**Two-legged, human-shaped research robot**

**Who needs it**
- University and company groups studying walking, balance and two-arm handling need an adult-size machine they can open, measure and modify.
- They fit their own hands and sensor head. The legs need no covers.

**What it must do**
- 22 driven joints across legs, waist and arms.
- Hold 5 kg at each wrist at full reach, with the wrist face at least 500 mm from the shoulder.
- Squat with both loads, soles flat, until the knees are bent 120°.
- Survive landing on one foot at twice its loaded weight.
- Run 2 hours on a charge at 48 V and 240 W average.

**Limits**
- 55 kg ready to walk, without hands or head.
- At most 1.8 m high over its lifting points and 700 mm wide over everything with arms hanging, to pass laboratory doors.
- Dry, level indoor floors.

**What it must fit**
- Wrists: ISO 9409-1-50-4-M6.
- Two lifting points with M8 eye bolts to DIN 580. It always walks tethered to the laboratory's gantry.
- A place above the shoulders for a 1 kg sensor head.

**Safety and service**
- A stop button on the robot cuts drive power; the computers stay on.
- The battery changes by hand, without tools.
- A whole leg comes off with hand tools for bench tests.

**Making it**
- 30 robots a year.
- The maker is a robot builder with its own machine shop. It makes no moulds or dies at this volume, and its deburring drum takes pieces up to 300 mm.

The designer's answer:

**What the legs have to carry**

I design for the weight I expect, not the one I hope for. My tally comes to about 61 kg, so 71 kg with both wrists loaded. Twice that on one foot is 71 × 9.81 × 2 = 1.4 kN.

Thigh and shin are 400 mm each. Standing on one leg without payload, with the knee at 60° and the hip over the ankle, the knee lies 200 mm off the load line: 567 N × 0.2 m = 113 N m. In the 120° squat the ankle lets the shin lean 39°, which puts the knee 252 mm ahead of the ankle and the hip 143 mm behind it. Each leg carries about 317 N there, so the knee needs 80 N m and the hip 45 N m, provided the load stays over the ankle.

The knee drive has a 4.3 N m motor and a 30:1 planetary set: 4.3 × 30 × 0.96² = 119 N m, listed as 118 rated, with 330 peak. With both loads the one-leg stance takes 133, so how long the motor stands that must be worked out. The peak takes the 2 g landing up to about 75° of knee bend.

**Keeping the heavy drives high**

The obvious place for the knee drive is the knee. But it is the heaviest drive, and the hip must swing it at every step. I put it 147 mm below the hip instead of 400, which cuts its inertia about the hip by (400/147)², about seven times. Something must then carry the torque down. A toothed belt on a 52 mm radius would see 330/0.052 = 6.3 kN, and its 104 mm wheel would stand far out of a knee that is 52 mm across. A rigid coupler between two 52 mm levers carries it. The price is leverage at the ends of travel: with the knee folded to 135° the effective arm is 17.8 mm and the coupler sees 18.6 kN. Its 12 × 18 mm section, bowed 7 mm, then sees 86 MPa direct and 201 in bending, 287 in all; 7075 aluminium yields at about 500.

The ankle follows the same rule. With the loaded robot standing on the toe's edge, 134 mm ahead of the ankle, pitch needs 93 N m. One small drive gives 60 N m peak. Two stacked in the upper shin, each with a crank and rod to the heel, push together for pitch and against each other for roll: 120 and 101 N m peak. Pitch is rated 46, so the toe's edge is for moments only. Roll needs 29 N m at the foot's edge and has 38 rated. The two axes share the drives, so both peaks are never available at once.

**Hip and waist**

From the pelvis outward the hip goes roll, yaw, pitch. Pitch comes last because it needs the longest travel, 140°, and there the thigh can straddle its drive. On one leg the hip roll axis holds the trunk 120 mm inside it and the other leg at 240 mm: (32 × 0.12 + 14 × 0.24) × 9.81 = 71 N m, or about 82 with the payload, against 89 rated. Landing doubles that to 165, against 180 peak. Both margins are 8% on estimated masses, so the parts must be weighed first. Hip pitch gives 55 N m rated; a straight leg held out forward takes about 30.

The whole leg hangs on the output bearings of hip roll and hip yaw, so both get the knee's 50 × 80 × 13 crossed roller.

The waist has yaw, then roll. A 5 kg load held straight out to one side acts 795 mm from the middle: 39 N m, and about 44 with the arm, against 67 rated.

**Arms**

Each arm has shoulder pitch, shoulder roll, arm yaw and elbow. At 585 mm reach, 5 kg is 29 N m at the shoulder; the arm adds about 5, and the drive is rated 37. The elbow sees 15 N m plus its forearm and has 24.

Planetary sets would be tougher, but 0.1° of backlash at the shoulder is 1 mm at the wrist, so the arms get strain wave sets. Hip yaw and waist get them too. The other leg axes, which take the landings, keep planetary gears of 25:1 to 64:1.

**One drive architecture, 22 times**

Every drive has a turned 7075 gear housing and motor housing, a bought frameless motor, a bought gear set, a crossed roller output bearing and its own driver board under the rear cover. Hardened pins carry the gear reaction into the housing and the output torque into the next link. Four motor sizes cover all axes.

The shafts are hollow, but the tube inside has at most a 4.4 mm bore and a leg feed is 8 mm thick. Power and CAN therefore run outside, from socket to socket, in loops that a researcher can unplug.

**Links, chest and covers**

At 30 robots a year the links are milled: 7075 for legs, pelvis and waist, 6061 for arms. Pins and shafts at knee and ankle are steel. Shins, thigh cheeks and forearm spars are too long for the deburring drum, so a cutter breaks their edges by 0.3 mm.

The chest is a box of aluminium plates, laser cut and then milled where needed. It leaves a 216 mm bay for a 215 mm wide battery, which slides in from behind and is held by a spring plunger. The shells are printed in PA12, which needs no mould. A raised rail behind the shoulders takes the sensor head.

**Stopping**

The stop button has two contacts, and each opens its own cut-off in the drive supply. The computers sit ahead of both and stay on. A resistor takes braking energy from 56.4 V up. I leave out joint brakes: they would add weight to every drive, and the robot is always tethered. After a stop it sinks into the tether. The tether doesn't hold the arms, which would drop with their loads, so each arm driver must short its motor's windings when its supply goes; how slowly the arm then sinks has to be measured.

Waist, hips and elbows stop on pins in tracks, the knee on a post in the thigh, the ankle on the foot. Shoulder pitch, shoulder roll and arm yaw have only the controller's limits, and a fault there can tear a cable: they need hard stops too.

**Assembly and service**

Each drive is built and run on the bench. Each leg is then built outward from its own pelvis plate. Four M6 screws and two pins join that plate to the pelvis, so a leg leaves whole once its two feeds are unplugged and the knee feed's clip is opened. Waist, chest with its battery, and arms follow. To change the battery, pull the knob and then the handle.

**Check against the brief**

- 22 driven joints: met, 6 a leg, 4 an arm and 2 in the waist.
- 5 kg at each wrist: to be tested. It takes about 34 of 37 N m at the shoulder with the load's centre at the wrist face; more than about 60 mm beyond that face it exceeds the rating.
- Reach: met, 585 mm against 500.
- Squat: met for range, 135° against 120°; torque holds only with the load over the ankle, to be tested.
- One-foot landing: to be tested. The ankle's 120 N m holds 1.4 kN only up to 86 mm ahead of its axis; further forward the ankle gives way, so the controller must land inside that, with the knee bent under 75°.
- Two hours: to be tested. 48 V × 10 Ah = 480 Wh is exactly 2 h, with no reserve for ageing cells: the pack must grow.
- 55 kg: missed, at about 61 kg. The links are already pocketed; much of the rest sits in 22 drives. Smaller drives would save weight, but shoulder and hip roll have only 8% to spare: can the buyer accept 61 kg?
- Height: met, 1.62 m over the eyes, of 1.8.
- Width: met, about 0.6 m over the cable loops, of 0.7.
- Wrist pattern: met, four M6 on 50 mm round a 31.5 mm bore.
- Lifting points: two M8 eyes fitted, each for 140 kg pulled straight up. One eye holds the loaded robot at rest, but a 2 g catch on one eye is 142 kg, so the tether must give; to be tested, also with the chest leaning forward or back, which pulls the eyes across their rings. The robot needs a spreader bar hung by its middle, so that both eyes share the catch, 71 kg each and straight up while the chest is upright, under a shock absorber that keeps it to 2 g. The model below has neither these nor the shorted windings, and all of them hold up its release.
- Sensor head: seat provided, but its screw holes aren't drawn yet; its sway is to be tested.
- Stop: two cut-offs provided, to be tested on each robot.
- Battery change and leg removal: met.
- Dry indoor use, 30 a year, no moulds or dies: met.

Two more places need watching. At arm yaw's peak torque I estimate 211 MPa in the forearm spar, whose 6061 yields at about 240; with the arm straight and the wrist held, twist across its 70 mm window takes it past 300 by a rough sum, so that window must be closed before release. And with the foot on both hard stops, the lower ankle rod end passes the upper drive's cover by an estimated 1.4 mm, from which the tolerances must yet be taken.

design.py (build123d, millimetres) builds the pieces and their assembly, and ends with product, the parts list, where each made piece names the folder of its shop programs. Its other words: bodies: what moves as one, the first standing still; joins: how the copies of a body hold; joints: a tree, each at 0 in the pose drawn; loops: pins that close a linkage; couples: gears, screws, belts and cables; cables: drawn only; order: each copy with the way it comes from, and how far; show: about six seconds of the product at work; yearly: how many are made in a year; spec: the ratings, loads, sizes and flows of such a product; drives: what moves each axis; tools: tool points with their payload; balances: it walks, flies, swims or balances; tolerances: datums, sizes and fits that matter, by piece. Part 1 of 4:

FILE: design.py
"""Bipedal humanoid research robot: uncovered build without head and hands, 22 driven axes."""
import functools
import math
from dataclasses import dataclass, replace

from build123d import *


# Every link is drawn for the left side, standing straight: +X outward, +Y to the back, +Z up.

# ---------------------------------------------------------------- Axes
HIP_X = 120  # half the hip spacing
HIP_DROP = 120  # hip roll axis to hip pitch axis
THIGH = 400
SHIN = 400
LEG_X = -25  # plane of knee and ankle, from the hip yaw axis
ANKLE_Z = 60  # ankle over the floor
WAIST_Y = -25  # waist yaw axis, from the hips
WAIST_Z = 78  # its output face over the hip roll axes
ROLL_Z = 100  # waist roll axis over that face
SHOULDER_X = 210
SHOULDER_Z = 376  # over the waist roll axis
UPPER_ARM = 285
ELBOW_Y = -20  # the elbow stands forward so that the forearm folds up
FOREARM = 300

PELVIS_LEAN = 2.5
POSE = {
    "left": {"hip roll": PELVIS_LEAN, "hip yaw": -4, "hip pitch": 19, "knee": 30, "ankle pitch": 11, "ankle roll": 0,
             "shoulder pitch": -2, "shoulder roll": 8, "arm yaw": 1, "elbow": 162},
    "right": {"hip roll": 2, "hip yaw": 3, "hip pitch": 19, "knee": 50, "ankle pitch": 27, "ankle roll": 0,
              "shoulder pitch": -2, "shoulder roll": 6, "arm yaw": 14, "elbow": 162},
    "waist": {"yaw": 0, "roll": 0},
}
# Each range is that of the axis alone; the controller stops short where one limb would meet another or the chest,
# and keeps a hanging arm at 2 degrees of shoulder roll or more, where it swings clear of the hip
RANGE = {"hip roll": (-20, 40), "hip yaw": (-45, 45), "hip pitch": (-30, 110), "knee": (0, 135), "ankle pitch": (-39, 39),
         "ankle roll": (-15, 15), "shoulder pitch": (-160, 170), "shoulder roll": (-22, 140), "arm yaw": (-150, 150),
         "elbow": (-15, 162), "yaw": (-45, 45), "roll": (-20, 20)}
OVERRUN = {"yaw": 3, "roll": 3, "hip roll": 3, "hip yaw": 3, "hip pitch": 3, "knee": 2.5, "ankle pitch": 4, "ankle roll": 2,
           "elbow": 1}  # from the end of a range to its hard stop

# ---------------------------------------------------------------- Fits and screws
LEAD_IN = 0.5
EDGE_BREAK = 0.3  # on shins, thigh cheeks and forearm spars, which are too long to tumble
PILOT_PLAY = 0.05  # off the shaft of every pilot
PIN_PRESS, PIN_PLAY = 0.02, 0.02  # dowel holes are reamed under size in the piece that keeps the pin, and over in the piece that comes off it
GEAR_PLAY, KEY_SLOT = 0.02, 0.5  # a ring gear is centred by its rim alone, in an H7 seat; its pins stand in radial slots and take only torque
KEY_PLAY, KEY_POSITION = 0.06, 0.03  # of the pins in ring gear and carrier; position of their holes in housing and flange
PRESS = 0.04  # interference of pins, shafts and bushes in aluminium
STEEL_PRESS = 0.025  # in steel, which bears less strain; the pins' m6 adds 0.01
SEAT_PLAY, JOURNAL_PRESS = 0.02, 0.01  # rotor bearings slide into G7 seats; journals are k5
CUP_PRESS = 0.03  # drawn needle cups in R6 seats
# Crossed roller rings are 0 to 0.075 under their nominal width and their seats 0.1, so that every ring is clamped
RING_UNDER, SEAT_UNDER = 0.04, 0.1
ROTOR_PLAY = 0.15  # behind the rear rotor bearing
BOND_GAP = 0.1
# Cap screws are class 12.9, other machine screws 10.9; all go in with medium thread locker, except those in lock nuts.
PITCH = {2: 0.4, 2.5: 0.45, 3: 0.5, 4: 0.7, 5: 0.8, 6: 1, 8: 1.25, 10: 1}  # M10 is fine
CLEARANCE = {2: 2.4, 2.5: 2.9, 3: 3.4, 4: 4.5, 5: 5.5, 6: 6.6}
HEAD = {2: 3.8, 2.5: 4.5, 3: 5.5, 4: 7, 5: 8.5, 6: 10}  # ISO 4762
COUNTERBORE = {3: 6.2, 4: 7.8, 5: 9.8, 6: 11}
COUNTERSINK = 2.24  # ISO 10642 head, in diameters
LENGTHS = (6, 8, 10, 12, 14, 16, 20, 25, 30, 35, 40, 45, 50)
TAPPING_PILOT = 2.3  # for 2.9 screws in nylon
BOARD_T = 1.6
SHELL_WALL = 2


# ---------------------------------------------------------------- Drive modules
@dataclass(frozen=True)
class Socket:
    """A right-angle power socket of the AMASS XT series; two stand side by side on each driver board."""
    number: str
    amps: int
    width: float
    height: float
    mouth: float  # from its pins
    plug: float  # what stands out of the mouth
    pitch: float
    hole: float
    inset: float  # of its pins, from the board's round edge
    spacing: float
    grams: float


XT30 = Socket("XT30PW-M", 15, width=10.2, height=5.2, mouth=13.1, plug=7, pitch=5, hole=1.9, inset=7, spacing=14.6, grams=3)
XT60 = Socket("XT60PW-M", 30, width=15.5, height=8.3, mouth=16.4, plug=8, pitch=7.2, hole=2.7, inset=7.5, spacing=16.8, grams=8)
CAN_SOCKET = (4.1, 5.8, 4.25)  # JST GH, two poles, side entry: deep, wide, high


@dataclass(frozen=True)
class Module:
    """A joint drive along Z: mounting face on z = 0, output flange below it, motor and driver above."""
    name: str
    front: str  # modules of one front share flange and output bearing
    frame: str  # modules of one frame share end shield, board and socket
    od: float
    rear_d: float  # of the motor's far end
    out: float  # flange face under the mounting face
    flange_d: float
    pilot_d: float
    dowel: tuple  # pins between flange and link: diameter, length
    roller: tuple  # crossed roller bearing: bore, outside, width
    bearing: tuple  # rotor bearings: number, bore, outside, width
    tube: tuple  # wire tube: outside, wall
    tube_seat: float  # outside of its bearing and seal
    link: tuple  # bolt circles: diameter, thread, count
    mount: tuple
    boss: tuple
    ring: tuple  # clamps the ring gear between both housings
    lid: tuple
    keys: tuple  # pins between ring gear and housing: circle, diameter, length, count
    boss_d: float  # the reducer's output boss
    boss_t: float
    ring_d: float
    spigot_d: float
    teeth_d: float  # pitch circle of the ring
    stub: tuple  # rotor shaft in the reducer's input: diameter, across its two flats
    grip: float  # its length
    wall: float  # between gears and motor
    lead_r: float  # phase leads, from the axis
    ring_z: float
    ring_w: float
    motor: tuple  # outside, stack, length over windings, air gap diameter, rotor bore, bare rim
    winding: tuple  # N m all day, rpm at 48 V, connection, phase lead diameter
    socket: Socket
    board_screw: float
    cover_d: float  # crown of the rear cover
    cover_h: float
    rating: tuple  # N m rated, N m peak
    grams: tuple  # stator, rotor, ring gear, output member, input member
    finish: tuple  # housing, cover
    wave: int = 0  # ratio of a strain wave set
    collar: tuple = ()  # on a flexspline whose boss is too slim to clamp the output bearing: diameter, thickness
    teeth: int = 0  # of a planetary set's ring, which all its stages share
    stages: tuple = ()  # from the motor on: teeth of the sun, width
    like: object = None  # the module whose motor and cover it has

    ratio = property(lambda m: m.wave or round(math.prod(1 + m.teeth / sun for sun, _ in m.stages), 1))
    speed = property(lambda m: int(6 * m.winding[1] / m.ratio))  # degrees a second
    boss_z = property(lambda m: m.roller[2] - SEAT_UNDER)
    motor_z = property(lambda m: m.ring_z + m.ring_w)
    # The motor end counts from motor_z, the face of the motor housing
    overhang = property(lambda m: (m.motor[2] - m.motor[1]) / 2)
    stack_z = property(lambda m: m.wall + 1 + m.overhang)
    shield_z = property(lambda m: m.wall + m.motor[2] + 3.5)
    board_z = property(lambda m: m.shield_z + POST_H)
    parts_z = property(lambda m: m.board_z + BOARD_T)
    band_z = property(lambda m: m.shield_z + 5)
    length = property(lambda m: m.shield_z + m.cover_h)
    cover_bore = property(lambda m: m.cover_d - 2 * COVER_WALL)
    board_d = property(lambda m: m.cover_bore - 0.4)
    pins_x = property(lambda m: m.board_d / 2 - m.socket.inset)
    tongue_x = property(lambda m: m.pins_x + m.socket.mouth - 0.5)  # the board's tongue carries the sockets out through the cover
    banded = property(lambda m: m.ring[0] > m.ring_d)  # its screws pass outside the ring gear, through a band of the gear housing
    plate = property(lambda m: m.out - 1)  # thickness of the bracket that carries it


GREY, BRIGHT, BLACK = "#74777d anodised", "aluminium", "#1b1b1e anodised"
# Ratings: of the strain wave sets as sold; of the planetary drives, motor torque x ratio x 0.96 a stage.
# The drivers of ankle and hip roll hold the peak to what teeth and flange bear.
ARM = Module("Arm", "Small", "Small", od=66, rear_d=66, out=6, flange_d=36, pilot_d=10, dowel=(2.5, 10), roller=(25, 41, 8), bearing=(6800, 10, 19, 5),
             tube=(4, 0.8), tube_seat=8, keys=(54, 3, 10, 2),
             link=(29, 3, 6), mount=(54, 4, 4), boss=(19, 3, 6), ring=(54, 3, 6), lid=(60, 2.5, 4), boss_d=28, boss_t=6, ring_d=60, spigot_d=62,
             teeth_d=43.2, stub=(9.5, 8.5), grip=4, wall=6, lead_r=21.5, wave=100, ring_z=29.5, ring_w=6.5, motor=(50, 14, 22, 35, 26, 1.6),
             winding=(0.42, 3800, "star", 1.4), socket=XT30, board_screw=2, cover_d=55, cover_h=19, rating=(24, 54),
             grams=(113, 49, 75, 30, 45), finish=(BLACK, BLACK))
SHOULDER = replace(ARM, name="Shoulder", front="Shoulder", od=76, out=7, flange_d=48, pilot_d=14, dowel=(3, 12), roller=(30, 55, 10), link=(40, 4, 6),
                   mount=(66, 4, 6), boss=(23, 4, 6), ring=(63, 3, 6), boss_d=32, boss_t=8, ring_d=70, spigot_d=72, teeth_d=50.8, wave=120, ring_z=33.5,
                   ring_w=7.5, keys=(63, 3, 10, 2), collar=(36, 2.5), rating=(37, 87), grams=(113, 49, 130, 76, 64))
ANKLE = replace(ARM, name="Ankle", wave=0, teeth=90, teeth_d=45, stages=((30, 4), (30, 3.5), (30, 6)), ring_z=11, ring_w=19, rating=(23, 60),
                grams=(113, 49, 145, 108, 3), finish=(GREY, BRIGHT))
YAW = Module("Yaw", "Middle", "Middle", od=100, rear_d=100, out=10, flange_d=58, pilot_d=18, dowel=(4, 14), roller=(40, 65, 10), bearing=(6802, 15, 24, 5),
             tube=(6, 0.8), tube_seat=10, keys=(78, 4, 8, 3),
             link=(47, 5, 6), mount=(86, 5, 6), boss=(30, 4, 8), ring=(94, 3, 6), lid=(93, 3, 6), boss_d=44, boss_t=7, ring_d=85, spigot_d=85,
             teeth_d=63.5, stub=(12, 11), grip=8, wall=7, lead_r=36, wave=50, ring_z=32, ring_w=10, motor=(85, 13, 24, 63, 51, 2.2),
             winding=(1.4, 2400, "star", 2), socket=XT60, board_screw=2.5, cover_d=85, cover_h=18, rating=(39, 98),
             grams=(334, 120, 210, 84, 126), finish=(GREY, BRIGHT))
WAIST_ROLL = replace(YAW, name="Waist", like=YAW, wave=100, rating=(67, 157), finish=(BLACK, BLACK))
HIP = replace(YAW, name="Hip", wave=0, teeth=96, teeth_d=67.2, stages=((24, 8), (24, 19.5)), ring_z=16.5, ring_w=29.5, motor=(85, 23, 34, 63, 51, 2.2),
              winding=(2.4, 1600, "star", 2), cover_h=26, rating=(55, 154), grams=(464, 191, 330, 217, 7))
# The leg hangs on the output bearings of hip roll and hip yaw alone, so they have the knee's: 20.9 kN static, against 9 kN in a 2 g landing at peak torque
HIP_FRONT = dict(front="Hip", roller=(50, 80, 13), mount=(90, 5, 6), link=(44, 5, 6), boss=(28, 5, 6), boss_t=8)
HIP_YAW = replace(YAW, name="Hip yaw", like=YAW, **HIP_FRONT, collar=(56, 5), ring_z=35, grams=(334, 120, 210, 115, 126))
HIP_ROLL = replace(HIP, name="Hip roll", like=HIP, **HIP_FRONT, boss_d=56, ring_z=20.5, teeth=84, stages=((30, 8), (36, 5), (36, 13.5)), rating=(89, 180),
                   grams=(464, 191, 330, 270, 22))
KNEE = replace(HIP, name="Knee", front="Large", frame="Large", od=130, rear_d=130, out=11, flange_d=70, dowel=(5, 16), roller=(50, 80, 13), link=(58, 6, 6),
               mount=(114, 5, 8), boss=(36, 6, 6), ring=(102, 5, 8), lid=(122.5, 3, 8), boss_d=56, boss_t=8, ring_d=112, spigot_d=112, teeth=120, teeth_d=90,
               stages=((30, 6), (24, 11.5)), stub=(14, 12), grip=6, wall=8, ring_z=20, ring_w=20, motor=(115, 25, 38, 87, 72, 2.8), lead_r=47.5, cover_d=107,
               keys=(102, 4, 8, 4), cover_h=21, rating=(118, 330), winding=(4.3, 2250, "delta", 2.6), grams=(921, 367, 420, 364, 11))
SPIGOT, PILOT = 4, 3  # motor housing in the gear housing, flange in the link
SEAL_GROOVE = (1.3, 1.4, 0.8)  # from the spigot's end, wide, deep: for a cord of 1
FLUTE_R, FLUTE_DEPTH, RIB_W = 6.5, 6, 9
COVER_WALL, SHIELD_T, POST_H = 1.5, 1.5, 6  # the board lies on four posts of the end shield
CARRIER_WEB = 1
COLLAR_GAP = 1  # leaves a flexspline's diaphragm free to flex behind its collar
GEAR_BAND = 6  # left whole for the screws of a banded module
RING_RIM, RING_COLLARS = 4.5, (6, 3)  # a ring gear without screw holes: from its pitch circle to its waist; length of both collars
TUBE_GRIP, TUBE_BEARING_W, TUBE_SEAL_W = 12, 3, 2  # the wire tube is bonded in the flange, and runs in the rotor shaft's far end
TUBE_PLAY = 0.01  # it slides into that bearing
LEAD_ANGLES, LEAD_HOLE, THERMISTOR_ASIDE = (90, 180, 270), 4.5, 7  # phase leads, from the socket
DRIVE_PINS = {3: (10, 6), 4: (14, 9), 5: (16, 11), 6: (20, 13)}  # between reducer and flange, by diameter: length, depth in the flange
SILL_T, SILL_GAP = 1.2, 1  # a wall of the end shield closes the cover's notch under the board
# Encoder rings, one inside the other under the board. Their poles are short, so that their fields die out within 2 mm.
RING_POLE = 1.5  # on the master track, as the iC-MU150 reads it
OUTPUT_RING_D, ROTOR_RING, RING_FACE, SHAFT_END = 18, (20, 34), 4.6, 3  # heights over the end shield's seat
TUBE_END, OUTPUT_HUB, RING_PITCH, RUN_OUT = 4, 1, 0.5, 0.8  # both rings screw on, and come off with a pin spanner
HEAT_PAD, HEAT_PAD_IN, HEAT_PAD_T, HEAT_PAD_GAP = (28, 7), 7, 1.25, 1  # under each half bridge: size, from the phase lead, free and fitted thickness
STOP_PINS = {**dict.fromkeys(("Middle", "Hip"), (32.3, 6, 16, 10)), "Small": (34.3, 4, 14, 10)}  # from the axis, diameter, length, depth in the link
STOP_PLAY = 0.3

# ---------------------------------------------------------------- Pelvis and waist
CUP_R = 53.5
CUP_BACK = 66  # hip roll flange behind the yaw axis
CUP_FLOOR, CUP_TOP = -36, 6
WING_R, WING_T, WING_RIM_T = 63, 13, 3
NECK_W, NECK_Z = 76, 26
BLOCK_R, BLOCK_H = 60, 50
BLOCK_Y = (-66, 54)
WAIST_PLATE_T = 10
YOKE_Y = (-64, -42)
STAR_D, STAR_PCD, STAR_LOBES, STAR_SPIGOT, STAR_T, STAR_DEPTH = 80, 66, 8, 44, 3, 10
# HK3012 on an inner ring, 18 kN static, at the knees and in the star flanges: journal, race, outside, width
NEEDLE, NEEDLE_RING_W = (25, 30, 37, 12), 12.5
NEEDLE_SEAT, JOURNAL, JOURNAL_SHOULDER = NEEDLE[2] - CUP_PRESS, NEEDLE[0] + STEEL_PRESS, 29

# ---------------------------------------------------------------- Leg
SLOT = 34  # between the thigh's cheeks
CHEEK_T, POCKET_FLOOR = 10, 2.5
SLOT_IN, SLOT_OUT = LEG_X - SLOT / 2, LEG_X + SLOT / 2
CHEEK_IN, CHEEK_OUT = SLOT_IN - CHEEK_T, SLOT_OUT + CHEEK_T
FORK_X = (49, 60)
FORK_R = 64
FORK_BEARING = (100, 116, 8)
BRIDGE_Z = (-74, -60)
KNEE_DRIVE_Z = -147
DRIVE_WALL_R, DRIVE_COLLAR = 67, 3
LAP_Z = -140  # fork and spar lap under the knee drive
LAP_ENDS = (-180, -197)  # the spar's step ends square at these heights, in front and behind
KNEE_R = 26
KNEE_BOSS_D, CHEEK_BOSS_H = 44, 4
THRUST_WASHER = (30.2, 44, 1)
LEVER, LEVER_ANGLE = 52, 65  # knee crank and shin lever, over the forward direction
COUPLER = THIGH + KNEE_DRIVE_Z
COUPLER_W, COUPLER_H, COUPLER_BOW, EYE_R = 12, 18, 7, 12.5
KNEE_PIN, KNEE_PIN_L, ANKLE_PIN, HEEL_D = 12, 30, 10, 14
BUSH_WALL, BUSH_FLANGE, ANKLE_BUSH_L = 1, 18, 9  # ISO 3547 composite bushes
KNEE_BUSH_SEAT, ANKLE_BUSH_SEAT = (d + 2 * BUSH_WALL + 0.02 for d in (KNEE_PIN, ANKLE_PIN))  # oversize, so that m6 pins run free
KNEE_PIN_SEAT, ANKLE_PIN_SEAT, HEEL_SEAT = KNEE_PIN - PRESS, ANKLE_PIN - STEEL_PRESS, HEEL_D - PRESS
CRANK_T = 9.5
END_PLAY = 0.1
SHIN_W = SLOT - 2 * (THRUST_WASHER[2] + END_PLAY)
SHIN_RING_R, SHIN_SEAT_X = 38, 22
# The lower drive's rod end passes under the upper drive's cover, with the foot on both its hard stops
ANKLE_DRIVES = {"upper": (-1, 0, -82), "lower": (1, -8, -171)}  # side of the output, y, z
CALF_END = ANKLE_DRIVES["lower"][2] - SHIN_RING_R  # the shin narrows from here down
CROSS, CROSS_T, LUG_T = 34, 20, 10
CLEVIS, CLEVIS_ROOF = CROSS + 2 * (BUSH_WALL + END_PLAY), 31
HEEL = (54, 2)  # heel shaft from the ankle: y, z; the cranks are as long
ANKLE_CRANK_T = 9
BALL_D, BALL_W, ROD_EYE, ROD_END, ROD_END_THREAD = 19.05, 15, (26, 9), 36, 16  # wide-angle rod end; its shank is that of ISO 12240-4 series K
BALL_WASHER = (8.1, 14, 1)  # hardened, between ball and crank
SADDLE, CROSS_BELLY = 16, 14  # under the ankle: the foot between its lugs, and the cross that rolls onto it
ROD_D, ROD_GRIP, ROD_THREAD = 8, 12, 20
BALL_X = SHIN_SEAT_X + ANKLE.out + ANKLE_CRANK_T + BALL_WASHER[2] + BALL_W / 2
SOLE_T, FOOT_T, KEEL_W = 4, 5, 22
TOE_PLAN = [(-24, -134, 12), (24, -134, 12), (40, -112, 16), (42, -52, 30), (30, -28, 10), (-30, -28, 10), (-42, -52, 30), (-40, -112, 16)]
HEEL_PLAN = [(-24, 28, 3), (24, 28, 3), (30, 90, 20), (-30, 90, 20)]

# ---------------------------------------------------------------- Chest, from the waist roll axis
FLOOR_Z, DECK_Z, CHEST_PLATE_T = 72, 328, 8
FLOOR_TOP, DECK_TOP = FLOOR_Z + CHEST_PLATE_T, DECK_Z + CHEST_PLATE_T
CHEST_Y = (-55, 122)
FRAME_X = (108, 118)
POST_X = (110, 135)
POST_TOP = SHOULDER_Z + 52
RAIL_T = 6
BULKHEAD_Y = (18, 24)
BATTERY, BATTERY_FLANGE = (2 * FRAME_X[0] - 1, 76, 140), 4  # it slides between the side frames
BATTERY_NOSE, BATTERY_PULL_Z = (6, 12), 135  # its taper all round; handle and socket lie in one line
BACK_T = 2
PANEL_HOLE, PANEL_THREAD = 22.3, 22  # IEC 60947-5-1
LIDAR_Z, LIDAR_Y = 281, -107
LIDAR_FLANGE_T, CUSHION_CORD, CUSHION_GAP = 2, 3, 2.4  # an O-ring presses the flange against the bezel
BEZEL_D, BEZEL_BORE, BEZEL_PCD, BEZEL_T = 106, 88, 98, 6
POWER_BOARD = (150, 100)
STANDOFF = 8
# Shell rows: z, x from, x to, y from, y to, fullness
CHEST_ROWS = [(70, -78, 78, -76, 10, 3.6), (110, -86, 86, -89, 10, 3.6), (165, -86, 86, -96, 10, 3.6), (220, -92, 92, -99, 10, 3.6),
              (270, -102, 102, -98, 10, 3.6), (310, -109, 109, -92, 10, 3.6), (339, -110, 110, -78, 10, 3.6)]
BREASTPLATE = {1.2: [(55, 135, 6), (62, 215), (79, 285), (87, 322, 4)], 2.4: [(77, 285, 2), (84.5, 320, 3)]}  # how far each step stands out: its half outline

# ---------------------------------------------------------------- Arm, from the shoulder's centre
ARM_RING_R, SHOULDER_RING_R = 38, 41
ARM_PLATE_Y = (44, 64)
ARM_YAW_Z = -128
ARM_LINK_T = 10  # forearm spar at the elbow
ELBOW_X = -34
COLUMN_X, COLUMN_R, ELBOW_FLANGE_T = -25, 22, 9
COLUMN_WEB = 10  # under the pocket of the elbow bracket, which the arm yaw drive twists
WRIST_Y, WRIST_T, WRIST_RECESS = 8, 12, 7
SPAR_T, SPAR_W = 12, 28
GUARD_FOOT_Z = -68  # inside the shell the elbow guard's foot ends square
FOREARM_SEAM = (-86, 1.5, 0.6)  # round the shells below the elbow: z, wide, deep
UPPER_ARM_ROWS = [(-240, -46, 33, -25, 27, 3.5), (-205, -48, 36, -28, 35, 3.5), (-170, -48, 38, -32, 39, 3), (-136, -48, 38, -35, 40, 3)]
FOREARM_ROWS = [(-287, -34, 34, -25, 41, 2.6), (-258, -41, 41, -30, 45, 3), (-210, -42, 42, -29, 46, 3), (-155, -40, 40, -25, 45, 3),
                (-100, -37, 37, -17, 43, 3), (-44, -33, 33, 0, 42, 3.5)]


# ================================================================ Sketch and feature helpers
WAY = {"+x": (1, 0, 0), "-x": (-1, 0, 0), "+y": (0, 1, 0), "-y": (0, -1, 0), "+z": (0, 0, 1), "-z": (0, 0, -1)}
UP = (Align.CENTER, Align.CENTER, Align.MIN)
DOWN = (Align.CENTER, Align.CENTER, Align.MAX)
CUT, KEEP = Mode.SUBTRACT, Mode.INTERSECT
FLIP = Rot(180, 0, 0)


def at(x, y, z, way="+z", clock=None):
    """A place whose Z points along way and whose X points along clock."""
    return Plane((x, y, z), x_dir=WAY[clock or ("+y" if "x" in way else "+x")], z_dir=WAY[way]).location


def polar(r, degrees, x=0, y=0):
    return x + r * math.cos(math.radians(degrees)), y + r * math.sin(math.radians(degrees))


def circle_of(d, count, z=0, half=False):
    return [Rot(0, 0, 360 * (k + half / 2) / count) * Pos(d / 2, 0, z) for k in range(count)]


def closed(corners):
    """The face inside corners that are a point or the three points of an arc, with straight lines between them."""
    edges = []
    for this, following in zip(corners, corners[1:] + corners[:1]):
        if len(this) == 3:
            edges.append(Edge.make_three_point_arc(*this))
        if (following[0] - this[-1]).length > 1e-6:
            edges.append(Edge.make_line(this[-1], following[0]))
    return Face(Wire(edges))


def outline(points):
    """A polygon of (u, v) or (u, v, corner radius)."""
    corners = []
    for k, point in enumerate(points):
        p = Vector(*point[:2])
        a, b = ((Vector(*points[i % len(points)][:2]) - p).normalized() for i in (k - 1, k + 1))
        r, half = point[2] if len(point) > 2 else 0, math.acos(max(-1, a.dot(b))) / 2
        corners.append([p + a * (r / math.tan(half)), p + (a + b).normalized() * (r / math.sin(half) - r), p + b * (r / math.tan(half))] if r else [p])
    return closed(corners)


def tangent(first, second):
    """The direction in which a belt's run from one wheel to the next faces."""
    (u0, v0, r0), (u1, v1, r1) = first, second
    return math.degrees(math.atan2(v1 - v0, u1 - u0) - math.acos((r0 - r1) / math.hypot(u1 - u0, v1 - v0)))


def belt(wheels):
    """The outline of a belt laid anticlockwise round wheels (u, v, radius); a negative radius makes a hollow."""
    normals, corners = [tangent(*pair) for pair in zip(wheels, wheels[1:] + wheels[:1])], []
    for k, (u, v, r) in enumerate(wheels):
        sweep = (normals[k] - normals[k - 1]) % 360 - 360 * (r < 0)
        corners.append([Vector(*polar(r, normals[k - 1] + sweep * t, u, v)) for t in ((0, 0.5, 1) if r else (0,))])
    return closed(corners)


def both_sides(points):
    return points + [(-p[0], *p[1:]) for p in reversed(points)]


def oblong(u0, u1, v0, v1, r=0):
    return outline([(u0, v0, r), (u1, v0, r), (u1, v1, r), (u0, v1, r)])


def disc(d, u=0, v=0):
    return Face(Wire.make_circle(d / 2, Plane((u, v, 0))))


def pad(axis, start, end, sketch, mode=Mode.ADD):
    """Extrudes along an axis; the sketch's u and v are the other two of x, y, z."""
    plane = {"x": Plane.YZ.offset(start), "y": Plane.XZ.offset(-start), "z": Plane.XY.offset(start)}[axis]
    extrude(sketch.moved(plane.location), amount=end - start, dir=WAY["+" + axis], mode=mode)


def chamfered(profile):
    """The points of a profile of (r, z) or (r, z, chamfer)."""
    points = []
    for k, (r, z, *c) in enumerate(profile):
        for r1, z1, *_ in (profile[k - 1], profile[(k + 1) % len(profile)]) if c else ():
            f = c[0] / math.hypot(r1 - r, z1 - z)
            points.append((r + f * (r1 - r), z + f * (z1 - z)))
        if not c:
            points.append((r, z))
    return points


def turn(profile, place=Location(), mode=Mode.ADD):
    revolve(outline(chamfered(profile)).moved(place * Plane.XZ.location), Axis.Z.located(place), mode=mode)


def sleeve(bore, outside, z0, z1, edge=0):
    return [(d / 2, z, edge) if edge else (d / 2, z) for d, z in ((bore, z0), (outside, z0), (outside, z1), (bore, z1))]


def skin(rows, wall=0, ends=0):
    """A smooth body through rows; with wall, the room inside it, shorter by ends."""
    sections = []
    for k, (z, x0, x1, y0, y1, n) in enumerate(rows):
        z += ends * ((k == 0) - (k == len(rows) - 1))
        points = []
        for step in range(24):
            c, s = polar(1, 105 + 15 * step)
            f = (abs(c) ** n + abs(s) ** n) ** (-1 / n)
            points.append(Vector((x0 + x1) / 2 + ((x1 - x0) / 2 - wall) * c * f, (y0 + y1) / 2 + ((y1 - y0) / 2 - wall) * s * f, z))
        sections.append(Wire([Edge.make_spline(points, periodic=True, parameters=list(range(25)))]))
    return Solid.make_loft(sections)


def sunken(places, depth):
    return [p * Pos(0, 0, -depth) for p in places]


def drill(places, d, depth):
    with Locations(*places):
        Cylinder(d / 2, depth, align=DOWN, mode=CUT)


def tap(places, m, depth, through=False):
    drill(places, m, depth)
    if not through:
        drill(places, m - PITCH[m], depth + 3 * PITCH[m])


def counterbore(places, m, depth, head):
    drill(places, CLEARANCE[m], depth)
    drill(places, COUNTERBORE[m], head)


def countersink(places, m, depth):
    for p in places:
        seat(p, CLEARANCE[m], depth, (COUNTERSINK * m - CLEARANCE[m]) / 2)


def seat(place, d, depth, lead=LEAD_IN):
    """A bore with a lead-in."""
    turn([(0, 0), (d / 2 + lead, 0), (d / 2, -lead), (d / 2, -depth), (0, -depth)], place, CUT)


def arc_slot(place, r, end_r, half, depth):
    """A slot on the radius r, half degrees to each side of X."""
    ends = [[Vector(*polar(end_r, s * half + a, *polar(r, s * half))) for a in angles] for s, angles in ((1, (0, 90, 180)), (-1, (180, 270, 360)))]
    slot = closed([ends[0], [ends[0][2], Vector(r - end_r, 0), ends[1][0]], ends[1], [ends[1][2], Vector(r + end_r, 0), ends[0][0]]])
    extrude(slot.moved(place), amount=depth, dir=-Plane(place).z_dir, mode=CUT)


def mount_holes(m, drive):
    return [drive * p * FLIP for p in circle_of(m.mount[0], m.mount[2], -m.plate, half=True)]


def link_holes(m, drive, grip):
    return [drive * p * FLIP for p in circle_of(m.link[0], m.link[2], -m.out - grip, half=True)]


def link_pins(m, face):
    """Three hardened pins carry the peak torque without the screws' friction."""
    return [face * p for p in circle_of((m.like or m).link[0], 3)]


def drive_seat(m, drive, collar):
    """Receives a module: pilot for its housing, a lip that clamps its output bearing, and its bolt circle."""
    if collar:
        seat(drive * Pos(0, 0, collar), m.od, collar)
    drill([drive], m.flange_d + 1.5, m.plate)
    if m.front == "Hip":  # clear of the inner ring and its seal
        drill([drive], m.roller[1] - 8, 0.5)
    countersink(mount_holes(m, drive), m.mount[1], m.plate)


def output_seat(m, drive, thickness, grip):
    """Goes on a module's flange: pilot bore, pin holes and bolt circle."""
    face = drive * Pos(0, 0, -m.out)
    seat(face, m.pilot_d, thickness)
    drill(link_pins(m, face), m.dowel[0] + PIN_PLAY, thickness)
    drill(link_holes(m, drive, thickness), CLEARANCE[m.link[1]], thickness)
    if thickness > grip:
        drill(link_holes(m, drive, thickness), COUNTERBORE[m.link[1]], thickness - grip)


def handed(side):
    if side == "right":
        mirror(about=Plane.YZ, mode=Mode.REPLACE)


# ================================================================ Module pieces
def screw_length(most):
    return max(n for n in LENGTHS if n <= most)


def ring_screw(m):
    """Height of the head's seat, and length."""
    if m.banded:
        return m.motor_z + SPIGOT - GEAR_BAND, GEAR_BAND + 2 * m.ring[1]
    tip = m.motor_z + 1.5 * m.ring[1]
    length = min(n for n in LENGTHS if tip - n <= m.ring_z - m.ring[1])
    return tip - length, length


def boss_screw(m):
    z = m.boss[1] + 0.5 - m.out
    return z, screw_length(m.boss_z + m.boss_t - z)


def ring_pins(m):
    """They take the ring gear's whole reaction torque to the housing, without friction."""
    circle, _, _, count = m.keys
    first = {"Small": 90, "Middle": 0, "Large": 22.5}[m.frame]
    return [Rot(0, 0, first) * p for p in circle_of(circle, count, m.ring_z)]


def flutes(m, z0, z1, start=0):
    """Between the ribs that take the screws."""
    arc_pockets(m.od / 2 + FLUTE_R - FLUTE_DEPTH, FLUTE_R, RIB_W, m.ring[2], start, z0, z1)


def arc_pockets(r, end_r, rib, count, start, z0, z1, spare=()):
    for k in range(count):
        place = Rot(0, 0, start + 360 * k / count) * Pos(0, 0, z1)
        if all(((place * Pos(r, 0)).position - p.position).length > end_r for p in spare):
            arc_slot(place, r, end_r, 180 / count - math.degrees((rib / 2 + end_r) / r), z1 - z0)


def gear_housing_profile(m):
    _, outside, width = m.roller
    r, end, lip, room = (m.od - PILOT_PLAY) / 2, m.motor_z + SPIGOT - 0.1, outside / 2 - 2.5, m.teeth_d / 2 + (1 if m.wave or m.banded else 0.7)
    step = [(m.spigot_d / 2, m.motor_z - 0.5), (m.ring_d / 2, m.motor_z - 0.5, 0.3)] if m.spigot_d > m.ring_d else []
    return [(outside / 2, 0, LEAD_IN), (r, 0, LEAD_IN), (r, end, LEAD_IN), (m.spigot_d / 2, end, LEAD_IN), *step, (m.ring_d / 2, m.ring_z), (room, m.ring_z),
            (room, width + 2), (lip, width + 2), (lip, m.boss_z), (outside / 2, m.boss_z)]


def make_gear_housing(m):
    head, end = ring_screw(m)[0], m.motor_z + SPIGOT
    with BuildPart() as housing:
        turn(gear_housing_profile(m))
        if m.frame != "Small":
            flutes(m, 0, head if m.banded else end)
        if m.wave:  # lightening pockets under the ring
            rib = 9.4 if m.banded else COUNTERBORE[m.ring[1]] + 1.6
            arc_pockets(m.ring_d / 2 - 6, 5.5, rib, m.ring[2], 180 / m.ring[2], m.roller[2] + 3.5, m.ring_z, ring_pins(m))
        if m.banded:
            drill(circle_of(m.ring[0], m.ring[2], end), CLEARANCE[m.ring[1]], GEAR_BAND)
        else:
            counterbore([p * FLIP for p in circle_of(m.ring[0], m.ring[2])], m.ring[1], m.ring_z, head)
        drill(ring_pins(m), m.keys[1] - PIN_PRESS, m.keys[2] / 2)
        tap(sunken(mount_holes(m, Location()), m.plate), m.mount[1], 2 * m.mount[1] - 1)
    return housing.part


def motor_housing_profile(m):
    (start, wide, deep), end, rear = SEAL_GROOVE, m.shield_z, (m.rear_d - PILOT_PLAY) / 2
    r, pilot, bearing = (m.od - PILOT_PLAY) / 2, (m.spigot_d - PILOT_PLAY) / 2, (m.bearing[2] + SEAT_PLAY) / 2
    stator, room, lip = (m.motor[0] + 0.05) / 2, m.motor[0] / 2 - m.motor[5] + 0.8, m.bearing[2] / 2 - 1.5
    step = [(r, 9, LEAD_IN), (rear, 9)] if rear < r else []
    waist = [(rear, 10), (stator + 1.5, 10), (stator + 1.5, end - 5), (rear, end - 5)] if m.frame == "Small" else []
    return [(lip, 0), (pilot, 0, 0.3), (pilot, start), (pilot - deep, start), (pilot - deep, start + wide), (pilot, start + wide),
            (pilot, SPIGOT), (r, SPIGOT, LEAD_IN), *step, *waist, (rear, end, LEAD_IN), (stator, end, LEAD_IN), (stator, m.stack_z), (room, m.stack_z),
            (room, m.wall), (bearing, m.wall, 0.3), (bearing, 1), (lip, 1)]


MOTOR_BAND = 9  # left whole for the cover's screws


def make_motor_housing(m):
    small = m.frame == "Small"
    with BuildPart() as housing:
        turn(motor_housing_profile(m))
        if not small:
            flutes(m, 0, m.shield_z - MOTOR_BAND, 180 / m.ring[2] * m.banded)
        pad("z", 2, m.wall, disc(min(m.ring[0] - 2 * m.ring[1], m.motor[0] - 2, m.spigot_d - 10)) - disc(m.bearing[2] + 5), CUT)
        tap([p * FLIP for p in circle_of(m.ring[0], m.ring[2], SPIGOT * m.banded)], m.ring[1], m.wall, through=m.ring[0] < m.motor[0])
        tap(circle_of(m.lid[0], m.lid[2], m.shield_z, half=True), m.lid[1], 5 if small else MOTOR_BAND if m.banded else 6.5, through=small or m.banded)
    return housing.part


def output_flange_profile(m):
    bore, tube, pilot, end = m.roller[0] / 2, (m.tube[0] + 0.05) / 2, (m.pilot_d - PILOT_PLAY) / 2, -m.out - PILOT
    way, floor, edge = m.tube[0] / 2 - 0.5, tube_start(m), LEAD_IN if m.front == "Hip" else 1.4
    return [(way, end), (pilot, end, LEAD_IN), (pilot, -m.out), (m.flange_d / 2, -m.out, LEAD_IN), (m.flange_d / 2, 0, edge), (bore, 0),
            (bore, m.boss_z, LEAD_IN), (pilot, m.boss_z), (pilot, m.boss_z + 2, LEAD_IN), (tube, m.boss_z + 2), (tube, floor), (way, floor)]


def drive_pins(m):
    """Two hardened pins share the reducer's torque with the screws between them; blind holes shut them in."""
    return circle_of(m.boss[0], m.boss[2], m.boss_z, half=True)[::m.boss[2] // 2]


def make_output_flange(m):
    through = m.link[0] > m.roller[0]
    with BuildPart() as flange:
        turn(output_flange_profile(m))
        tap(link_holes(m, Location(), 0), m.link[1], m.out if through else m.out + 0.3, through)
        drill(link_pins(m, Pos(0, 0, -m.out) * FLIP), m.dowel[0] - PIN_PRESS, m.out if through else m.dowel[1] / 2)
        drill(drive_pins(m), m.boss[1] - PIN_PRESS, DRIVE_PINS[m.boss[1]][1] + 1)
        counterbore([p * FLIP for p in circle_of(m.boss[0], m.boss[2], -m.out)], m.boss[1], m.out + m.boss_z, m.out + boss_screw(m)[0])
    return flange.part


def rotor_shaft_profile(m):
    bore, journal, hub, stub = m.tube[0] / 2 + 0.8, (m.bearing[1] + JOURNAL_PRESS) / 2, (m.motor[4] - PILOT_PLAY) / 2, (m.stub[0] - PILOT_PLAY) / 2
    back, z0, z1, collar = m.shield_z + SHAFT_END, m.stack_z - 2, m.stack_z + m.motor[1] + 2, m.bearing[1] / 2 + 1.25
    inside, floor = (m.tube_seat + SEAT_PLAY) / 2, m.shield_z - TUBE_BEARING_W - TUBE_SEAL_W
    step = [(stub, 0.5), (journal, 0.5, 0.2)] if journal - stub > 1 else [(stub, 0.2), (journal, 0.2 + journal - stub)]
    return [(bore, -m.grip), (stub, -m.grip, LEAD_IN), *step, (journal, 6), (collar, 6), (collar, z0 - 1.5), (hub + 1.5, z0 - 1.5),
            (hub + 1.5, z0), (hub, z0), (hub, z1, LEAD_IN), (collar, z1), (collar, m.shield_z - 4), (journal, m.shield_z - 4), (journal, back, 0.3),
            (inside, back, 0.2), (inside, floor), (bore, floor)]


def make_rotor_shaft(m):
    d, across = m.stub
    with BuildPart() as shaft:
        turn(rotor_shaft_profile(m))
        for s in (-1, 1):  # the flats drive the reducer
            pad("z", -m.grip, 0, oblong(s * (across - PILOT_PLAY) / 2, s * d, -d, d), CUT)
        if m.frame == "Small":  # less inertia
            drill(circle_of(18.8, 6, m.shield_z), 5.2, m.shield_z)
        else:
            pad("z", m.stack_z - 1, m.shield_z, disc(m.motor[4] - 4) - disc(m.bearing[1] + 3), CUT)
    return shaft.part


def board_screws(m, z):
    """Two beside the socket, two between the half bridges."""
    r = m.board_d / 2 - m.board_screw / 2 - 1.9
    near = math.degrees(math.asin((m.socket.spacing + 1.5 * m.board_screw) / r))
    return [Rot(0, 0, a) * Pos(r, 0, z) for a in (near, 135, 225, -near)]


def thermistor_angle(m):
    return LEAD_ANGLES[1] + math.degrees(THERMISTOR_ASIDE / m.lead_r)


def lead_holes(m):
    return [Pos(*polar(m.lead_r, a), SHIELD_T) for a in (*LEAD_ANGLES, thermistor_angle(m))]


def heat_lands(m):
    """The small bridge loses under 1 W and needs none."""
    return [Rot(0, 0, a - 90) * Pos(0, m.lead_r - HEAT_PAD_IN, POST_H - HEAT_PAD_GAP) for a in LEAD_ANGLES if m.frame != "Small"]


SHIELD_PILOT = 2


def end_shield_profile(m):
    r, bearing, rim, pilot = (m.rear_d - PILOT_PLAY) / 2, (m.bearing[2] + SEAT_PLAY) / 2, (m.cover_bore - PILOT_PLAY) / 2, m.motor[0] / 2
    lip, room = m.bearing[2] / 2 - 1.5, ROTOR_RING[1] / 2 + 1
    return [(bearing, -4, 0.3), (lip + 4, -4), (lip + 4, -SHIELD_PILOT), (pilot, -SHIELD_PILOT, 0.3), (pilot, 0), (r, 0), (r, SHIELD_T), (rim, SHIELD_T),
            (rim, POST_H, 0.3), (room, POST_H), (room, 2), (lip, 2), (lip, 1 + ROTOR_PLAY), (bearing, 1 + ROTOR_PLAY)]


def sill(m, post_r):
    """From one post beside the sockets to the other, hollowed round the sockets' pins."""
    (x, y, _), crest = board_screws(m, 0)[0].position, m.cover_bore / 2 - SILL_T
    reach, far = crest + post_r + 0.05, m.rear_d / 2 / math.hypot(x, y)
    centre = (reach ** 2 - x * x - y * y) / (2 * (reach - x))
    return belt([(far * x, -far * y, post_r), (m.rear_d, 0, 0), (far * x, far * y, post_r), (x, y, post_r), (centre, 0, centre - crest), (x, -y, post_r)])


def make_end_shield(m):
    """Carries the rear bearing and the driver board, and takes the bridge's heat to the housing. Its posts centre the cover."""
    w, hub = 1.1 * m.board_screw, m.bearing[2] + 6
    with BuildPart() as shield:
        turn(end_shield_profile(m))
        with BuildPart(mode=CUT):
            pad("z", SHIELD_T, POST_H, disc(m.rear_d) - disc(hub))
            for p in board_screws(m, 0):
                pad("z", 0, POST_H, belt([(0, 0, w), (6, 0, w)]).moved(p), CUT)
            pad("z", 0, POST_H - SILL_GAP, sill(m, w), CUT)
            for p in heat_lands(m):
                with Locations(p):
                    Box(*HEAT_PAD, POST_H, align=DOWN, mode=CUT)
        pad("z", -SHIELD_PILOT, 0, disc(m.motor[0] - 2) - disc(hub), CUT)
        drill(circle_of(m.lid[0], m.lid[2], SHIELD_T, half=True), CLEARANCE[m.lid[1]], SHIELD_T)
        drill(lead_holes(m), LEAD_HOLE, SHIELD_T)
        tap(board_screws(m, POST_H), m.board_screw, POST_H + SHIELD_PILOT, through=True)
    return shield.part


def rear_cover_profile(m):
    r, bore, crown, z = (m.rear_d - PILOT_PLAY) / 2, m.cover_bore / 2, m.cover_d / 2, m.shield_z + SHIELD_T
    return [(bore, z, LEAD_IN), (r, z, 0.3), (r, m.band_z, LEAD_IN), (crown, m.band_z), (crown, m.length, 1), (0, m.length), (0, m.length - COVER_WALL),
            (bore, m.length - COVER_WALL)]


def socket_notch(m):
    """Depth of the notch in the cover."""
    return POST_H + BOARD_T + m.socket.height + 0.2 - SHIELD_T


def make_rear_cover(m):
    """Its notch lets the board's tongue out."""
    w, z = m.socket.spacing + 0.5, m.shield_z + SHIELD_T
    with BuildPart() as cover:
        turn(rear_cover_profile(m))
        drill(circle_of(m.lid[0], m.lid[2], m.band_z, half=True), CLEARANCE[m.lid[1]], m.band_z - z)
        pad("z", z, z + socket_notch(m), oblong(0, m.rear_d, -w, w), CUT)
    return cover.part


def tube_start(m):
    return m.boss_z + 2 - TUBE_GRIP


def tube_length(m):
    return round(m.motor_z + m.shield_z + TUBE_END - tube_start(m), 2)


def wire_tube_profile(m):
    bore, r, end = m.tube[0] / 2 - m.tube[1], (m.tube[0] - TUBE_PLAY) / 2, tube_length(m)
    return [(bore, 0), (r, 0, 0.2), (r, end, 0.3), (bore, end)]


def tube_thread(m):
    """Diameter, from, to."""
    return m.tube[0], tube_length(m), tube_length(m) - (TUBE_END - OUTPUT_HUB) - RUN_OUT


def shaft_thread(m):
    return m.bearing[1], m.shield_z + SHAFT_END, m.shield_z + 1 - RUN_OUT


def make_wire_tube(m):
    """From ground tube, g6. It stands on a shoulder in the flange, and its length sets the output encoder's gap."""
    with BuildPart() as tube:
        turn(wire_tube_profile(m))
    return tube.part


def power_sockets(m):
    """On the board, between their pins."""
    return [Pos(m.pins_x, s * m.socket.spacing / 2, BOARD_T) for s in (-1, 1)]


def can_sockets(m):
    """Under the board, at their mouths."""
    return [Pos(m.tongue_x - 0.5, s * m.socket.spacing / 2, 0) * FLIP for s in (-1, 1)]


def board_outline(m):
    r, w, end = m.board_d / 2, m.socket.spacing, m.tongue_x - 1
    root = math.sqrt((r + 1.05) ** 2 - (w + 1) ** 2)
    return belt([(0, 0, r), (root, -w - 1, -1), (end, 1 - w, 1), (end, w - 1, 1), (root, w + 1, -1)])


def make_driver_board(m):
    with BuildPart() as board:
        pad("z", 0, BOARD_T, board_outline(m))
        Hole(m.tube[0] / 2 - m.tube[1])
        drill([Pos(*polar(m.lead_r, a), BOARD_T) for a in LEAD_ANGLES], 1.75 if m.frame == "Small" else 3, BOARD_T)
        drill(board_screws(m, BOARD_T), m.board_screw + 0.2, BOARD_T)
        drill([p * Pos(0, s * m.socket.pitch / 2) for p in power_sockets(m) for s in (-1, 1)], m.socket.hole, BOARD_T)
    return board.part


def make_drive_socket(xt):
    """With its cable's plug in it"""
    w, pin = xt.width / 2, xt.hole - 0.1
    with BuildPart() as socket:
        pad("x", pin, xt.mouth, oblong(-w, w, 0, xt.height, 0.5))
        pad("x", xt.mouth, xt.mouth + xt.plug, outline(chamfered([(-w, 0, 1.5), (w, 0, 0.5), (w, xt.height, 0.5), (-w, xt.height, 1.5)])))
        for y in (-xt.pitch / 2, xt.pitch / 2):
            pad("z", -BOARD_T - 0.5, xt.height / 2, disc(pin, 0, y))
            pad("z", (xt.height - pin) / 2, (xt.height + pin) / 2, oblong(-xt.hole / 2, pin, y - xt.hole / 2, y + xt.hole / 2))
    return socket.part


def make_can_socket():
    """With its plug"""
    deep, wide, high = CAN_SOCKET
    with BuildPart() as socket:
        pad("z", 0, high, oblong(-deep, 0, -wide / 2, wide / 2))
        pad("z", 0.3, high, oblong(0, 2.3, 1 - wide / 2, wide / 2 - 1))
    return socket.part


def spanner_notches(d):
    drill(circle_of(d, 2, RING_FACE), 1.6, RING_FACE)


def make_rotor_encoder_ring(shaft):
    """Magnet tracks on a dished steel carrier, which is the rear bearing's lock nut."""
    inner, outer, bore, hub = ROTOR_RING[0] / 2, ROTOR_RING[1] / 2, shaft / 2, shaft / 2 + 1.25
    with BuildPart() as ring:
        turn([(bore, 1), (hub, 1), (hub, 2.3), (outer, 2.3), (outer, RING_FACE), (inner, RING_FACE), (inner, SHAFT_END), (bore, SHAFT_END)])
        spanner_notches(ROTOR_RING[1])
    return ring.part


def make_output_encoder_ring(tube):
    """Its lip stops on the end of the wire tube."""
    bore, hub, lip, r = tube[0] / 2, tube[0] / 2 + 1, tube[0] / 2 - tube[1], OUTPUT_RING_D / 2
    with BuildPart() as ring:
        turn([(bore, OUTPUT_HUB), (hub, OUTPUT_HUB), (hub, SHAFT_END + 0.4), (r, SHAFT_END + 0.4), (r, RING_FACE), (lip, RING_FACE), (lip, TUBE_END), (bore, TUBE_END)])
        spanner_notches(OUTPUT_RING_D)
    return ring.part


def make_tube_seal(bore, outside):
    """Its lip faces the gears."""
    lip, r, w = bore / 2, outside / 2 + 0.03, TUBE_SEAL_W
    with BuildPart() as seal:
        turn([(lip, 0.2), (lip + 0.4, 0.2), (r - 0.8, w - 0.8), (r - 0.8, 0), (r, 0, 0.2), (r, w), (r - 0.8, w), (lip, 0.6)])
    return seal.part

def make_heat_pad():
    with BuildPart() as sheet:
        Box(*HEAT_PAD, HEAT_PAD_T, align=UP)
    return sheet.part


def make_stator(m):
    outside, stack, _, gap, _, rim = m.motor
    r0, r1, e = gap / 2 + 1.3, outside / 2 - rim, m.overhang
    with BuildPart() as stator:
        turn([(gap / 2, 0), (r0, 0), (r0, -e), (r1, -e), (r1, 0), (outside / 2, 0), (outside / 2, stack), (r1, stack), (r1, stack + e),
              (r0, stack + e), (r0, stack), (gap / 2, stack)])
    return stator.part


def make_ring(bore, outside, width, edge=0):
    with BuildPart() as ring:
        turn(sleeve(bore, outside, 0, width, edge))
    return ring.part


def make_ring_gear(m):
    with BuildPart() as ring:
        turn(sleeve(m.teeth_d + 0.1, m.ring_d - GEAR_PLAY, m.ring_z, m.motor_z))
        if not m.banded:
            drill(circle_of(m.ring[0], m.ring[2], m.motor_z), CLEARANCE[m.ring[1]], m.ring_w)
        elif m.stages:
            turn(sleeve(m.teeth_d + 2 * RING_RIM, m.ring_d, m.ring_z + RING_COLLARS[0], m.motor_z - RING_COLLARS[1]), mode=CUT)
        slot = belt([(s * KEY_SLOT / 2, 0, (m.keys[1] + KEY_PLAY) / 2) for s in (-1, 1)])
        for p in ring_pins(m):
            pad("z", 0, m.keys[2] / 2 + 0.5, slot.moved(p), CUT)
    return ring.part


def make_reducer_output(m):
    z, r, boss, top = m.boss_z, m.teeth_d / 2, m.boss_d / 2, m.motor_z - 0.5
    pin, sunk = DRIVE_PINS[m.boss[1]]
    with BuildPart() as output:
        turn(sleeve(m.pilot_d, m.boss_d, z, m.roller[2] + m.boss_t))
        if m.collar:
            turn(sleeve(m.boss_d, m.collar[0], z, z + m.collar[1]))
        if m.wave:
            diaphragm = z + (m.collar[1] + COLLAR_GAP if m.collar else 3)
            turn([(boss, diaphragm), (r - 0.1, diaphragm, 1), (r - 0.1, top), (r - 0.9, top), (r - 0.9, diaphragm + 0.8, 0.6), (boss, diaphragm + 0.8)])
        else:
            turn(sleeve(m.boss_d, m.teeth_d - 3, z + 3, m.roller[2] + m.boss_t))
        for k, (teeth, width) in enumerate(m.stages):
            sun = r * teeth / m.teeth
            if k:  # the carrier of the stage before, with this stage's sun
                turn(sleeve(m.tube[0] + 1, m.teeth_d - 3, top, top + CARRIER_WEB))
                turn(sleeve(m.tube[0] + 1, 2 * sun, top - width + 0.5, top))
            with Locations(*circle_of(r + sun, 3 if (m.teeth + teeth) % 4 else 4, top)):
                Cylinder((r - sun) / 2 - 0.1, width, align=DOWN)
            top -= width + CARRIER_WEB
        drill([p * FLIP for p in circle_of(m.boss[0], m.boss[2], z)], m.boss[1], m.boss_t + 0.3)
        drill([p * FLIP for p in drive_pins(m)], m.boss[1] + KEY_PLAY, pin - sunk + 0.5)
    return output.part


def make_reducer_input(m):
    """Wave generator or first sun, with two flats and a lead-in in its bore."""
    (d, across), z, hub = m.stub, m.motor_z, m.bearing[1] / 2 + 0.5
    r = m.teeth_d / 2 - 1 if m.wave else m.teeth_d / 2 * m.stages[0][0] / m.teeth
    with BuildPart() as member:
        turn([(0, z - m.grip), (r, z - m.grip, 0.3), (r, z - 0.5), (hub, z - 0.5), (hub, z + 0.5), (0, z + 0.5)])
        pad("z", z - m.grip, z, (disc(d) & oblong(-across / 2, across / 2, -d, d)).face(), CUT)
        seat(Pos(0, 0, z + 0.5), d, 1, 0.3)
    return member.part


def make_race(bore, outside, width, outer):
    """One ring of a crossed roller or four-point bearing."""
    mid, gap, side = (bore + outside) / 4, (outside - bore) * 0.08, 1 if outer else -1
    face, back = mid + side * gap, (outside if outer else bore) / 2
    track = [(mid + side * 0.03 + dr, width * f) for dr, f in ((0, 0.2), (gap, 0.5), (0, 0.8))]
    with BuildPart() as ring:
        turn([(back, 0), (face, 0), *track, (face, width), (back, width)])
    return ring.part


def make_ball_race(bore, outside, width, outer):
    """Balls and seals go with the outer ring, and reach into the inner ring's groove"""
    face, back = (bore + 0.32 * (outside - bore)) / 2 + 0.03 * outer, (outside if outer else bore) / 2
    with BuildPart() as ring:
        turn([(back, 0), (face, 0), (face, 0.35 * width), (face - 0.1 * width, width / 2), (face, 0.65 * width), (face, width), (back, width)])
    return ring.part


# ================================================================ Where the drives sit, each from the centre of its joint, but the knee's from the hip pitch axis
WAIST_YAW_DRIVE = at(0, 0, -YAW.out, "-z", "+y")
WAIST_ROLL_DRIVE = at(0, YOKE_Y[1] + YAW.out, 0, "+y")
HIP_ROLL_DRIVE = at(0, CUP_BACK + HIP_ROLL.out, 0, "+y")
HIP_YAW_DRIVE = at(0, 0, CUP_FLOOR)
HIP_PITCH_DRIVE = at(SLOT_IN + HIP.out, 0, 0, "+x", "-z")
KNEE_DRIVE = at(CHEEK_OUT, 0, KNEE_DRIVE_Z, "+x", "-z")
SHOULDER_PITCH_DRIVE = at(POST_X[1] - SHOULDER.plate - SHOULDER_X, 0, 0, "-x")
SHOULDER_ROLL_DRIVE = at(0, ARM_PLATE_Y[0] - SHOULDER.out, 0, "-y")
ARM_YAW_DRIVE = at(0, 0, ARM_YAW_Z)
ELBOW_DRIVE = at(ELBOW_X, 0, 0, "+x", "+z")
WAIST = Pos(0, WAIST_Y, WAIST_Z)
ELBOW = Pos(0, ELBOW_Y, -UPPER_ARM)
LINK_GRIP = {"Small": 5, "Shoulder": 6, "Middle": 7, "Hip": 7, "Large": 3.5}  # metal under the heads of a flange's screws
# Hard stops: a pin in the link runs in a track in the drive's bracket. Module, its place, and the pin's angle when standing straight
STOPS = {"yaw": (YAW, WAIST_YAW_DRIVE, 180), "roll": (YAW, WAIST_ROLL_DRIVE, -90), "hip roll": (HIP_ROLL, HIP_ROLL_DRIVE, 90), "hip yaw": (HIP_YAW, HIP_YAW_DRIVE, 180),
         "hip pitch": (HIP, HIP_PITCH_DRIVE, sum(RANGE["hip pitch"]) / 2), "elbow": (ARM, ELBOW_DRIVE, 193)}


def ankle_drive(which):
    way, y, z = ANKLE_DRIVES[which]
    return at(way * SHIN_SEAT_X, y, z, "-x" if way > 0 else "+x")


def on_output(m, drive, thickness):
    output_seat(m, drive, thickness, LINK_GRIP[m.front])


def stop_pin(name):
    m, drive, angle = STOPS[name]
    return drive * Rot(0, 0, angle) * Pos(STOP_PINS[m.front][0], 0, -m.out)


def stop_hole(name, centre=Location()):
    _, d, _, depth = STOP_PINS[STOPS[name][0].front]
    drill([centre * stop_pin(name)], d - PIN_PRESS, depth)


def stop_track(name, centre=Location()):
    (m, drive, angle), (low, high) = STOPS[name], RANGE[name]
    r, d, length, depth = STOP_PINS[m.front]
    face = centre * drive * Rot(0, 0, angle - (low + high) / 2) * Pos(0, 0, -m.plate) * FLIP
    arc_slot(face, r, d / 2 + STOP_PLAY, (high - low) / 2 + OVERRUN[name] - math.degrees(STOP_PLAY / r), length - depth - 0.5)


def journal(place, neck):
    """For a needle bearing's inner ring."""
    turn([(0, 0), (JOURNAL_SHOULDER / 2, 0), (JOURNAL_SHOULDER / 2, neck), (JOURNAL / 2, neck), (JOURNAL / 2, neck + NEEDLE_RING_W, LEAD_IN), (0, neck + NEEDLE_RING_W)], place)


# ================================================================ Pelvis and waist
WING_FRONT = CUP_BACK + 1
WING_BACK = WING_FRONT + WING_T
NECK_ROWS = (NECK_Z + 8, WAIST_Z - 9)
NECK_SCREWS = [at(x, WING_BACK, z, "+y") for x in (8, 30) for z in NECK_ROWS]
NECK_DOWELS = [at(19, WING_FRONT, z, "+y") for z in NECK_ROWS]
IMU = at(0, 51, NECK_Z, "-z")
IMU_SCREWS = [Pos(x, 0, 0) for x in (-20, 20)]
# Silicone cables with a CAN pair: 2 x 4, 2 x 2.5 and 2 x 1.5 mm2; 12 V and data; one core of 8 mm2
FEED_D, TRUNK_D, BRANCH_D, LEAD_D, SUPPLY_D = 8, 7, 5, 3, 5
# P-clips where a cable leaves a link: what each holds, and its screw, with X pointing away from the cable
CLIP_T = 1.2
CLIPS = {"leg": (2 * FEED_D, at(63, BULKHEAD_Y[1], 122, "+y", "-x")), "waist": (BRANCH_D, at(-63, BULKHEAD_Y[1], 160, "+y", "-x")),
         "shoulder": (BRANCH_D, at(FRAME_X[1], 6, 321, "+x", "+z")), "supply": (2 * SUPPLY_D, at(FRAME_X[1], -24, 206, "+x", "-y")),
         "sensor": (LEAD_D, at(66, 53, FLOOR_Z, "-z")), "pelvis": (LEAD_D, at(NECK_W / 2, 50, 51, "+x", "-y")),
         "knee": (FEED_D, at(60, WING_BACK, 48, "+y")), "elbow": (BRANCH_D, at(10.5, ARM_PLATE_Y[0] + 6, -90, "+y"))}


def clip_eye(d):
    return -d / 2 - 8, 0, d / 2 + CLIP_T


def make_pelvis_wing(side):
    """Carries one leg; the whole leg comes off the pelvis with this plate's four screws, from behind."""
    seam, top = 0.2, WAIST_Z - 1
    with BuildPart() as wing:
        pad("y", WING_FRONT, WING_BACK, belt([(seam, NECK_Z, 0), (14, NECK_Z - 40, -40), (HIP_X, 0, WING_R), (28, top - 12, 12), (seam, top, 0)]))
        with BuildPart(mode=CUT):  # the outer rim bears little
            pad("y", WING_FRONT + WING_RIM_T, WING_BACK, oblong(HIP_X - 20, 200, -90, 90))
            pad("y", WING_FRONT, WING_BACK, belt([(HIP_X, 0, CUP_R), (0, 0, 2.6 * CUP_R)]), CUT)
        drive_seat(HIP_ROLL, Pos(HIP_X, 0, 0) * HIP_ROLL_DRIVE, WING_T - HIP_ROLL.plate)
        stop_track("hip roll", Pos(HIP_X, 0, 0))
        drill(NECK_SCREWS, CLEARANCE[6], WING_T)
        drill([p * FLIP for p in NECK_DOWELS], 6 + PIN_PLAY, WING_T)
        tap([CLIPS["knee"][1]], 4, WING_T, through=True)
        handed(side)
    return wing.part


def make_pelvis_socket():
    r, w = CUP_R - 0.5, NECK_W / 2
    with BuildPart() as socket:
        pad("z", NECK_Z, WAIST_Z - 1, belt([(0, WAIST_Y, r), *both_sides([(w + 12, 29, -12), (w, WING_FRONT, 0)])]))
        pad("z", NECK_Z, WAIST_Z - 1, oblong(7 - w, w - 7, 29, 46, 7), CUT)
        pad("y", 40, WING_FRONT, oblong(-25, 25, NECK_ROWS[0] + 8, NECK_ROWS[1] - 8, 7), CUT)
        drive_seat(YAW, WAIST * WAIST_YAW_DRIVE, WAIST_Z - YAW.out - NECK_Z)
        stop_track("yaw", WAIST)
        tap(sunken(paired(NECK_SCREWS), WING_T), 6, 14)
        drill(paired(NECK_DOWELS), 6 - PIN_PRESS, 10)
        tap([IMU * p for p in IMU_SCREWS], 3, 6)
        tap([CLIPS["pelvis"][1]], 4, 7)
    return socket.part


WAIST_PLATE_FRONT = BLOCK_Y[0] - WAIST_PLATE_T
WAIST_PLATE_SCREWS = [at(x, WAIST_PLATE_FRONT, z, "-y") for x in (-48, 48) for z in (11, 35)]
WAIST_DOWELS = [at(x, BLOCK_Y[0], 23, "-y") for x in (-48, 48)]
WAIST_STAR = at(0, WAIST_PLATE_FRONT, ROLL_Z, "-y")


def tombstone(r):
    return belt([(-r, 0, 0), (r, 0, 0), (0, ROLL_Z, r)])


def star_seat(place, thickness):
    seat(place, STAR_SPIGOT, thickness)
    tap([place * p for p in circle_of(STAR_PCD, STAR_LOBES)], 4, thickness, through=True)


def make_waist_block():
    front, collar, floor = YOKE_Y[1] + 1, 3.6, LINK_GRIP["Middle"]
    back = front + YAW.plate + collar
    with BuildPart() as block:
        pad("y", *BLOCK_Y, oblong(-BLOCK_R, BLOCK_R, 0, BLOCK_H))
        pad("y", front, back, tombstone(BLOCK_R))
        pad("y", back, BLOCK_Y[1], oblong(3 - BLOCK_R, BLOCK_R - 3, floor, ROLL_Z, 11), CUT)
        pad("y", BLOCK_Y[0], front, oblong(-41, 41, 4, ROLL_Z, 9), CUT)
        pad("y", *BLOCK_Y, oblong(-39, 39, 14, 40, 11), CUT)
        pad("z", 0, floor - POCKET_FLOOR, belt([*both_sides([(36, -20, 7), (49, -20, 7), (49, 43, 7)]), (0, 0, -32)]), CUT)
        drive_seat(YAW, Pos(0, 0, ROLL_Z) * WAIST_ROLL_DRIVE, collar)
        stop_track("roll", Pos(0, 0, ROLL_Z))
        on_output(YAW, WAIST_YAW_DRIVE * Rot(0, 0, 90), floor)
        stop_hole("yaw")
        tap(sunken(WAIST_PLATE_SCREWS, WAIST_PLATE_T), 5, 13)
        drill(WAIST_DOWELS, 4 - PIN_PRESS, 7)
    return block.part
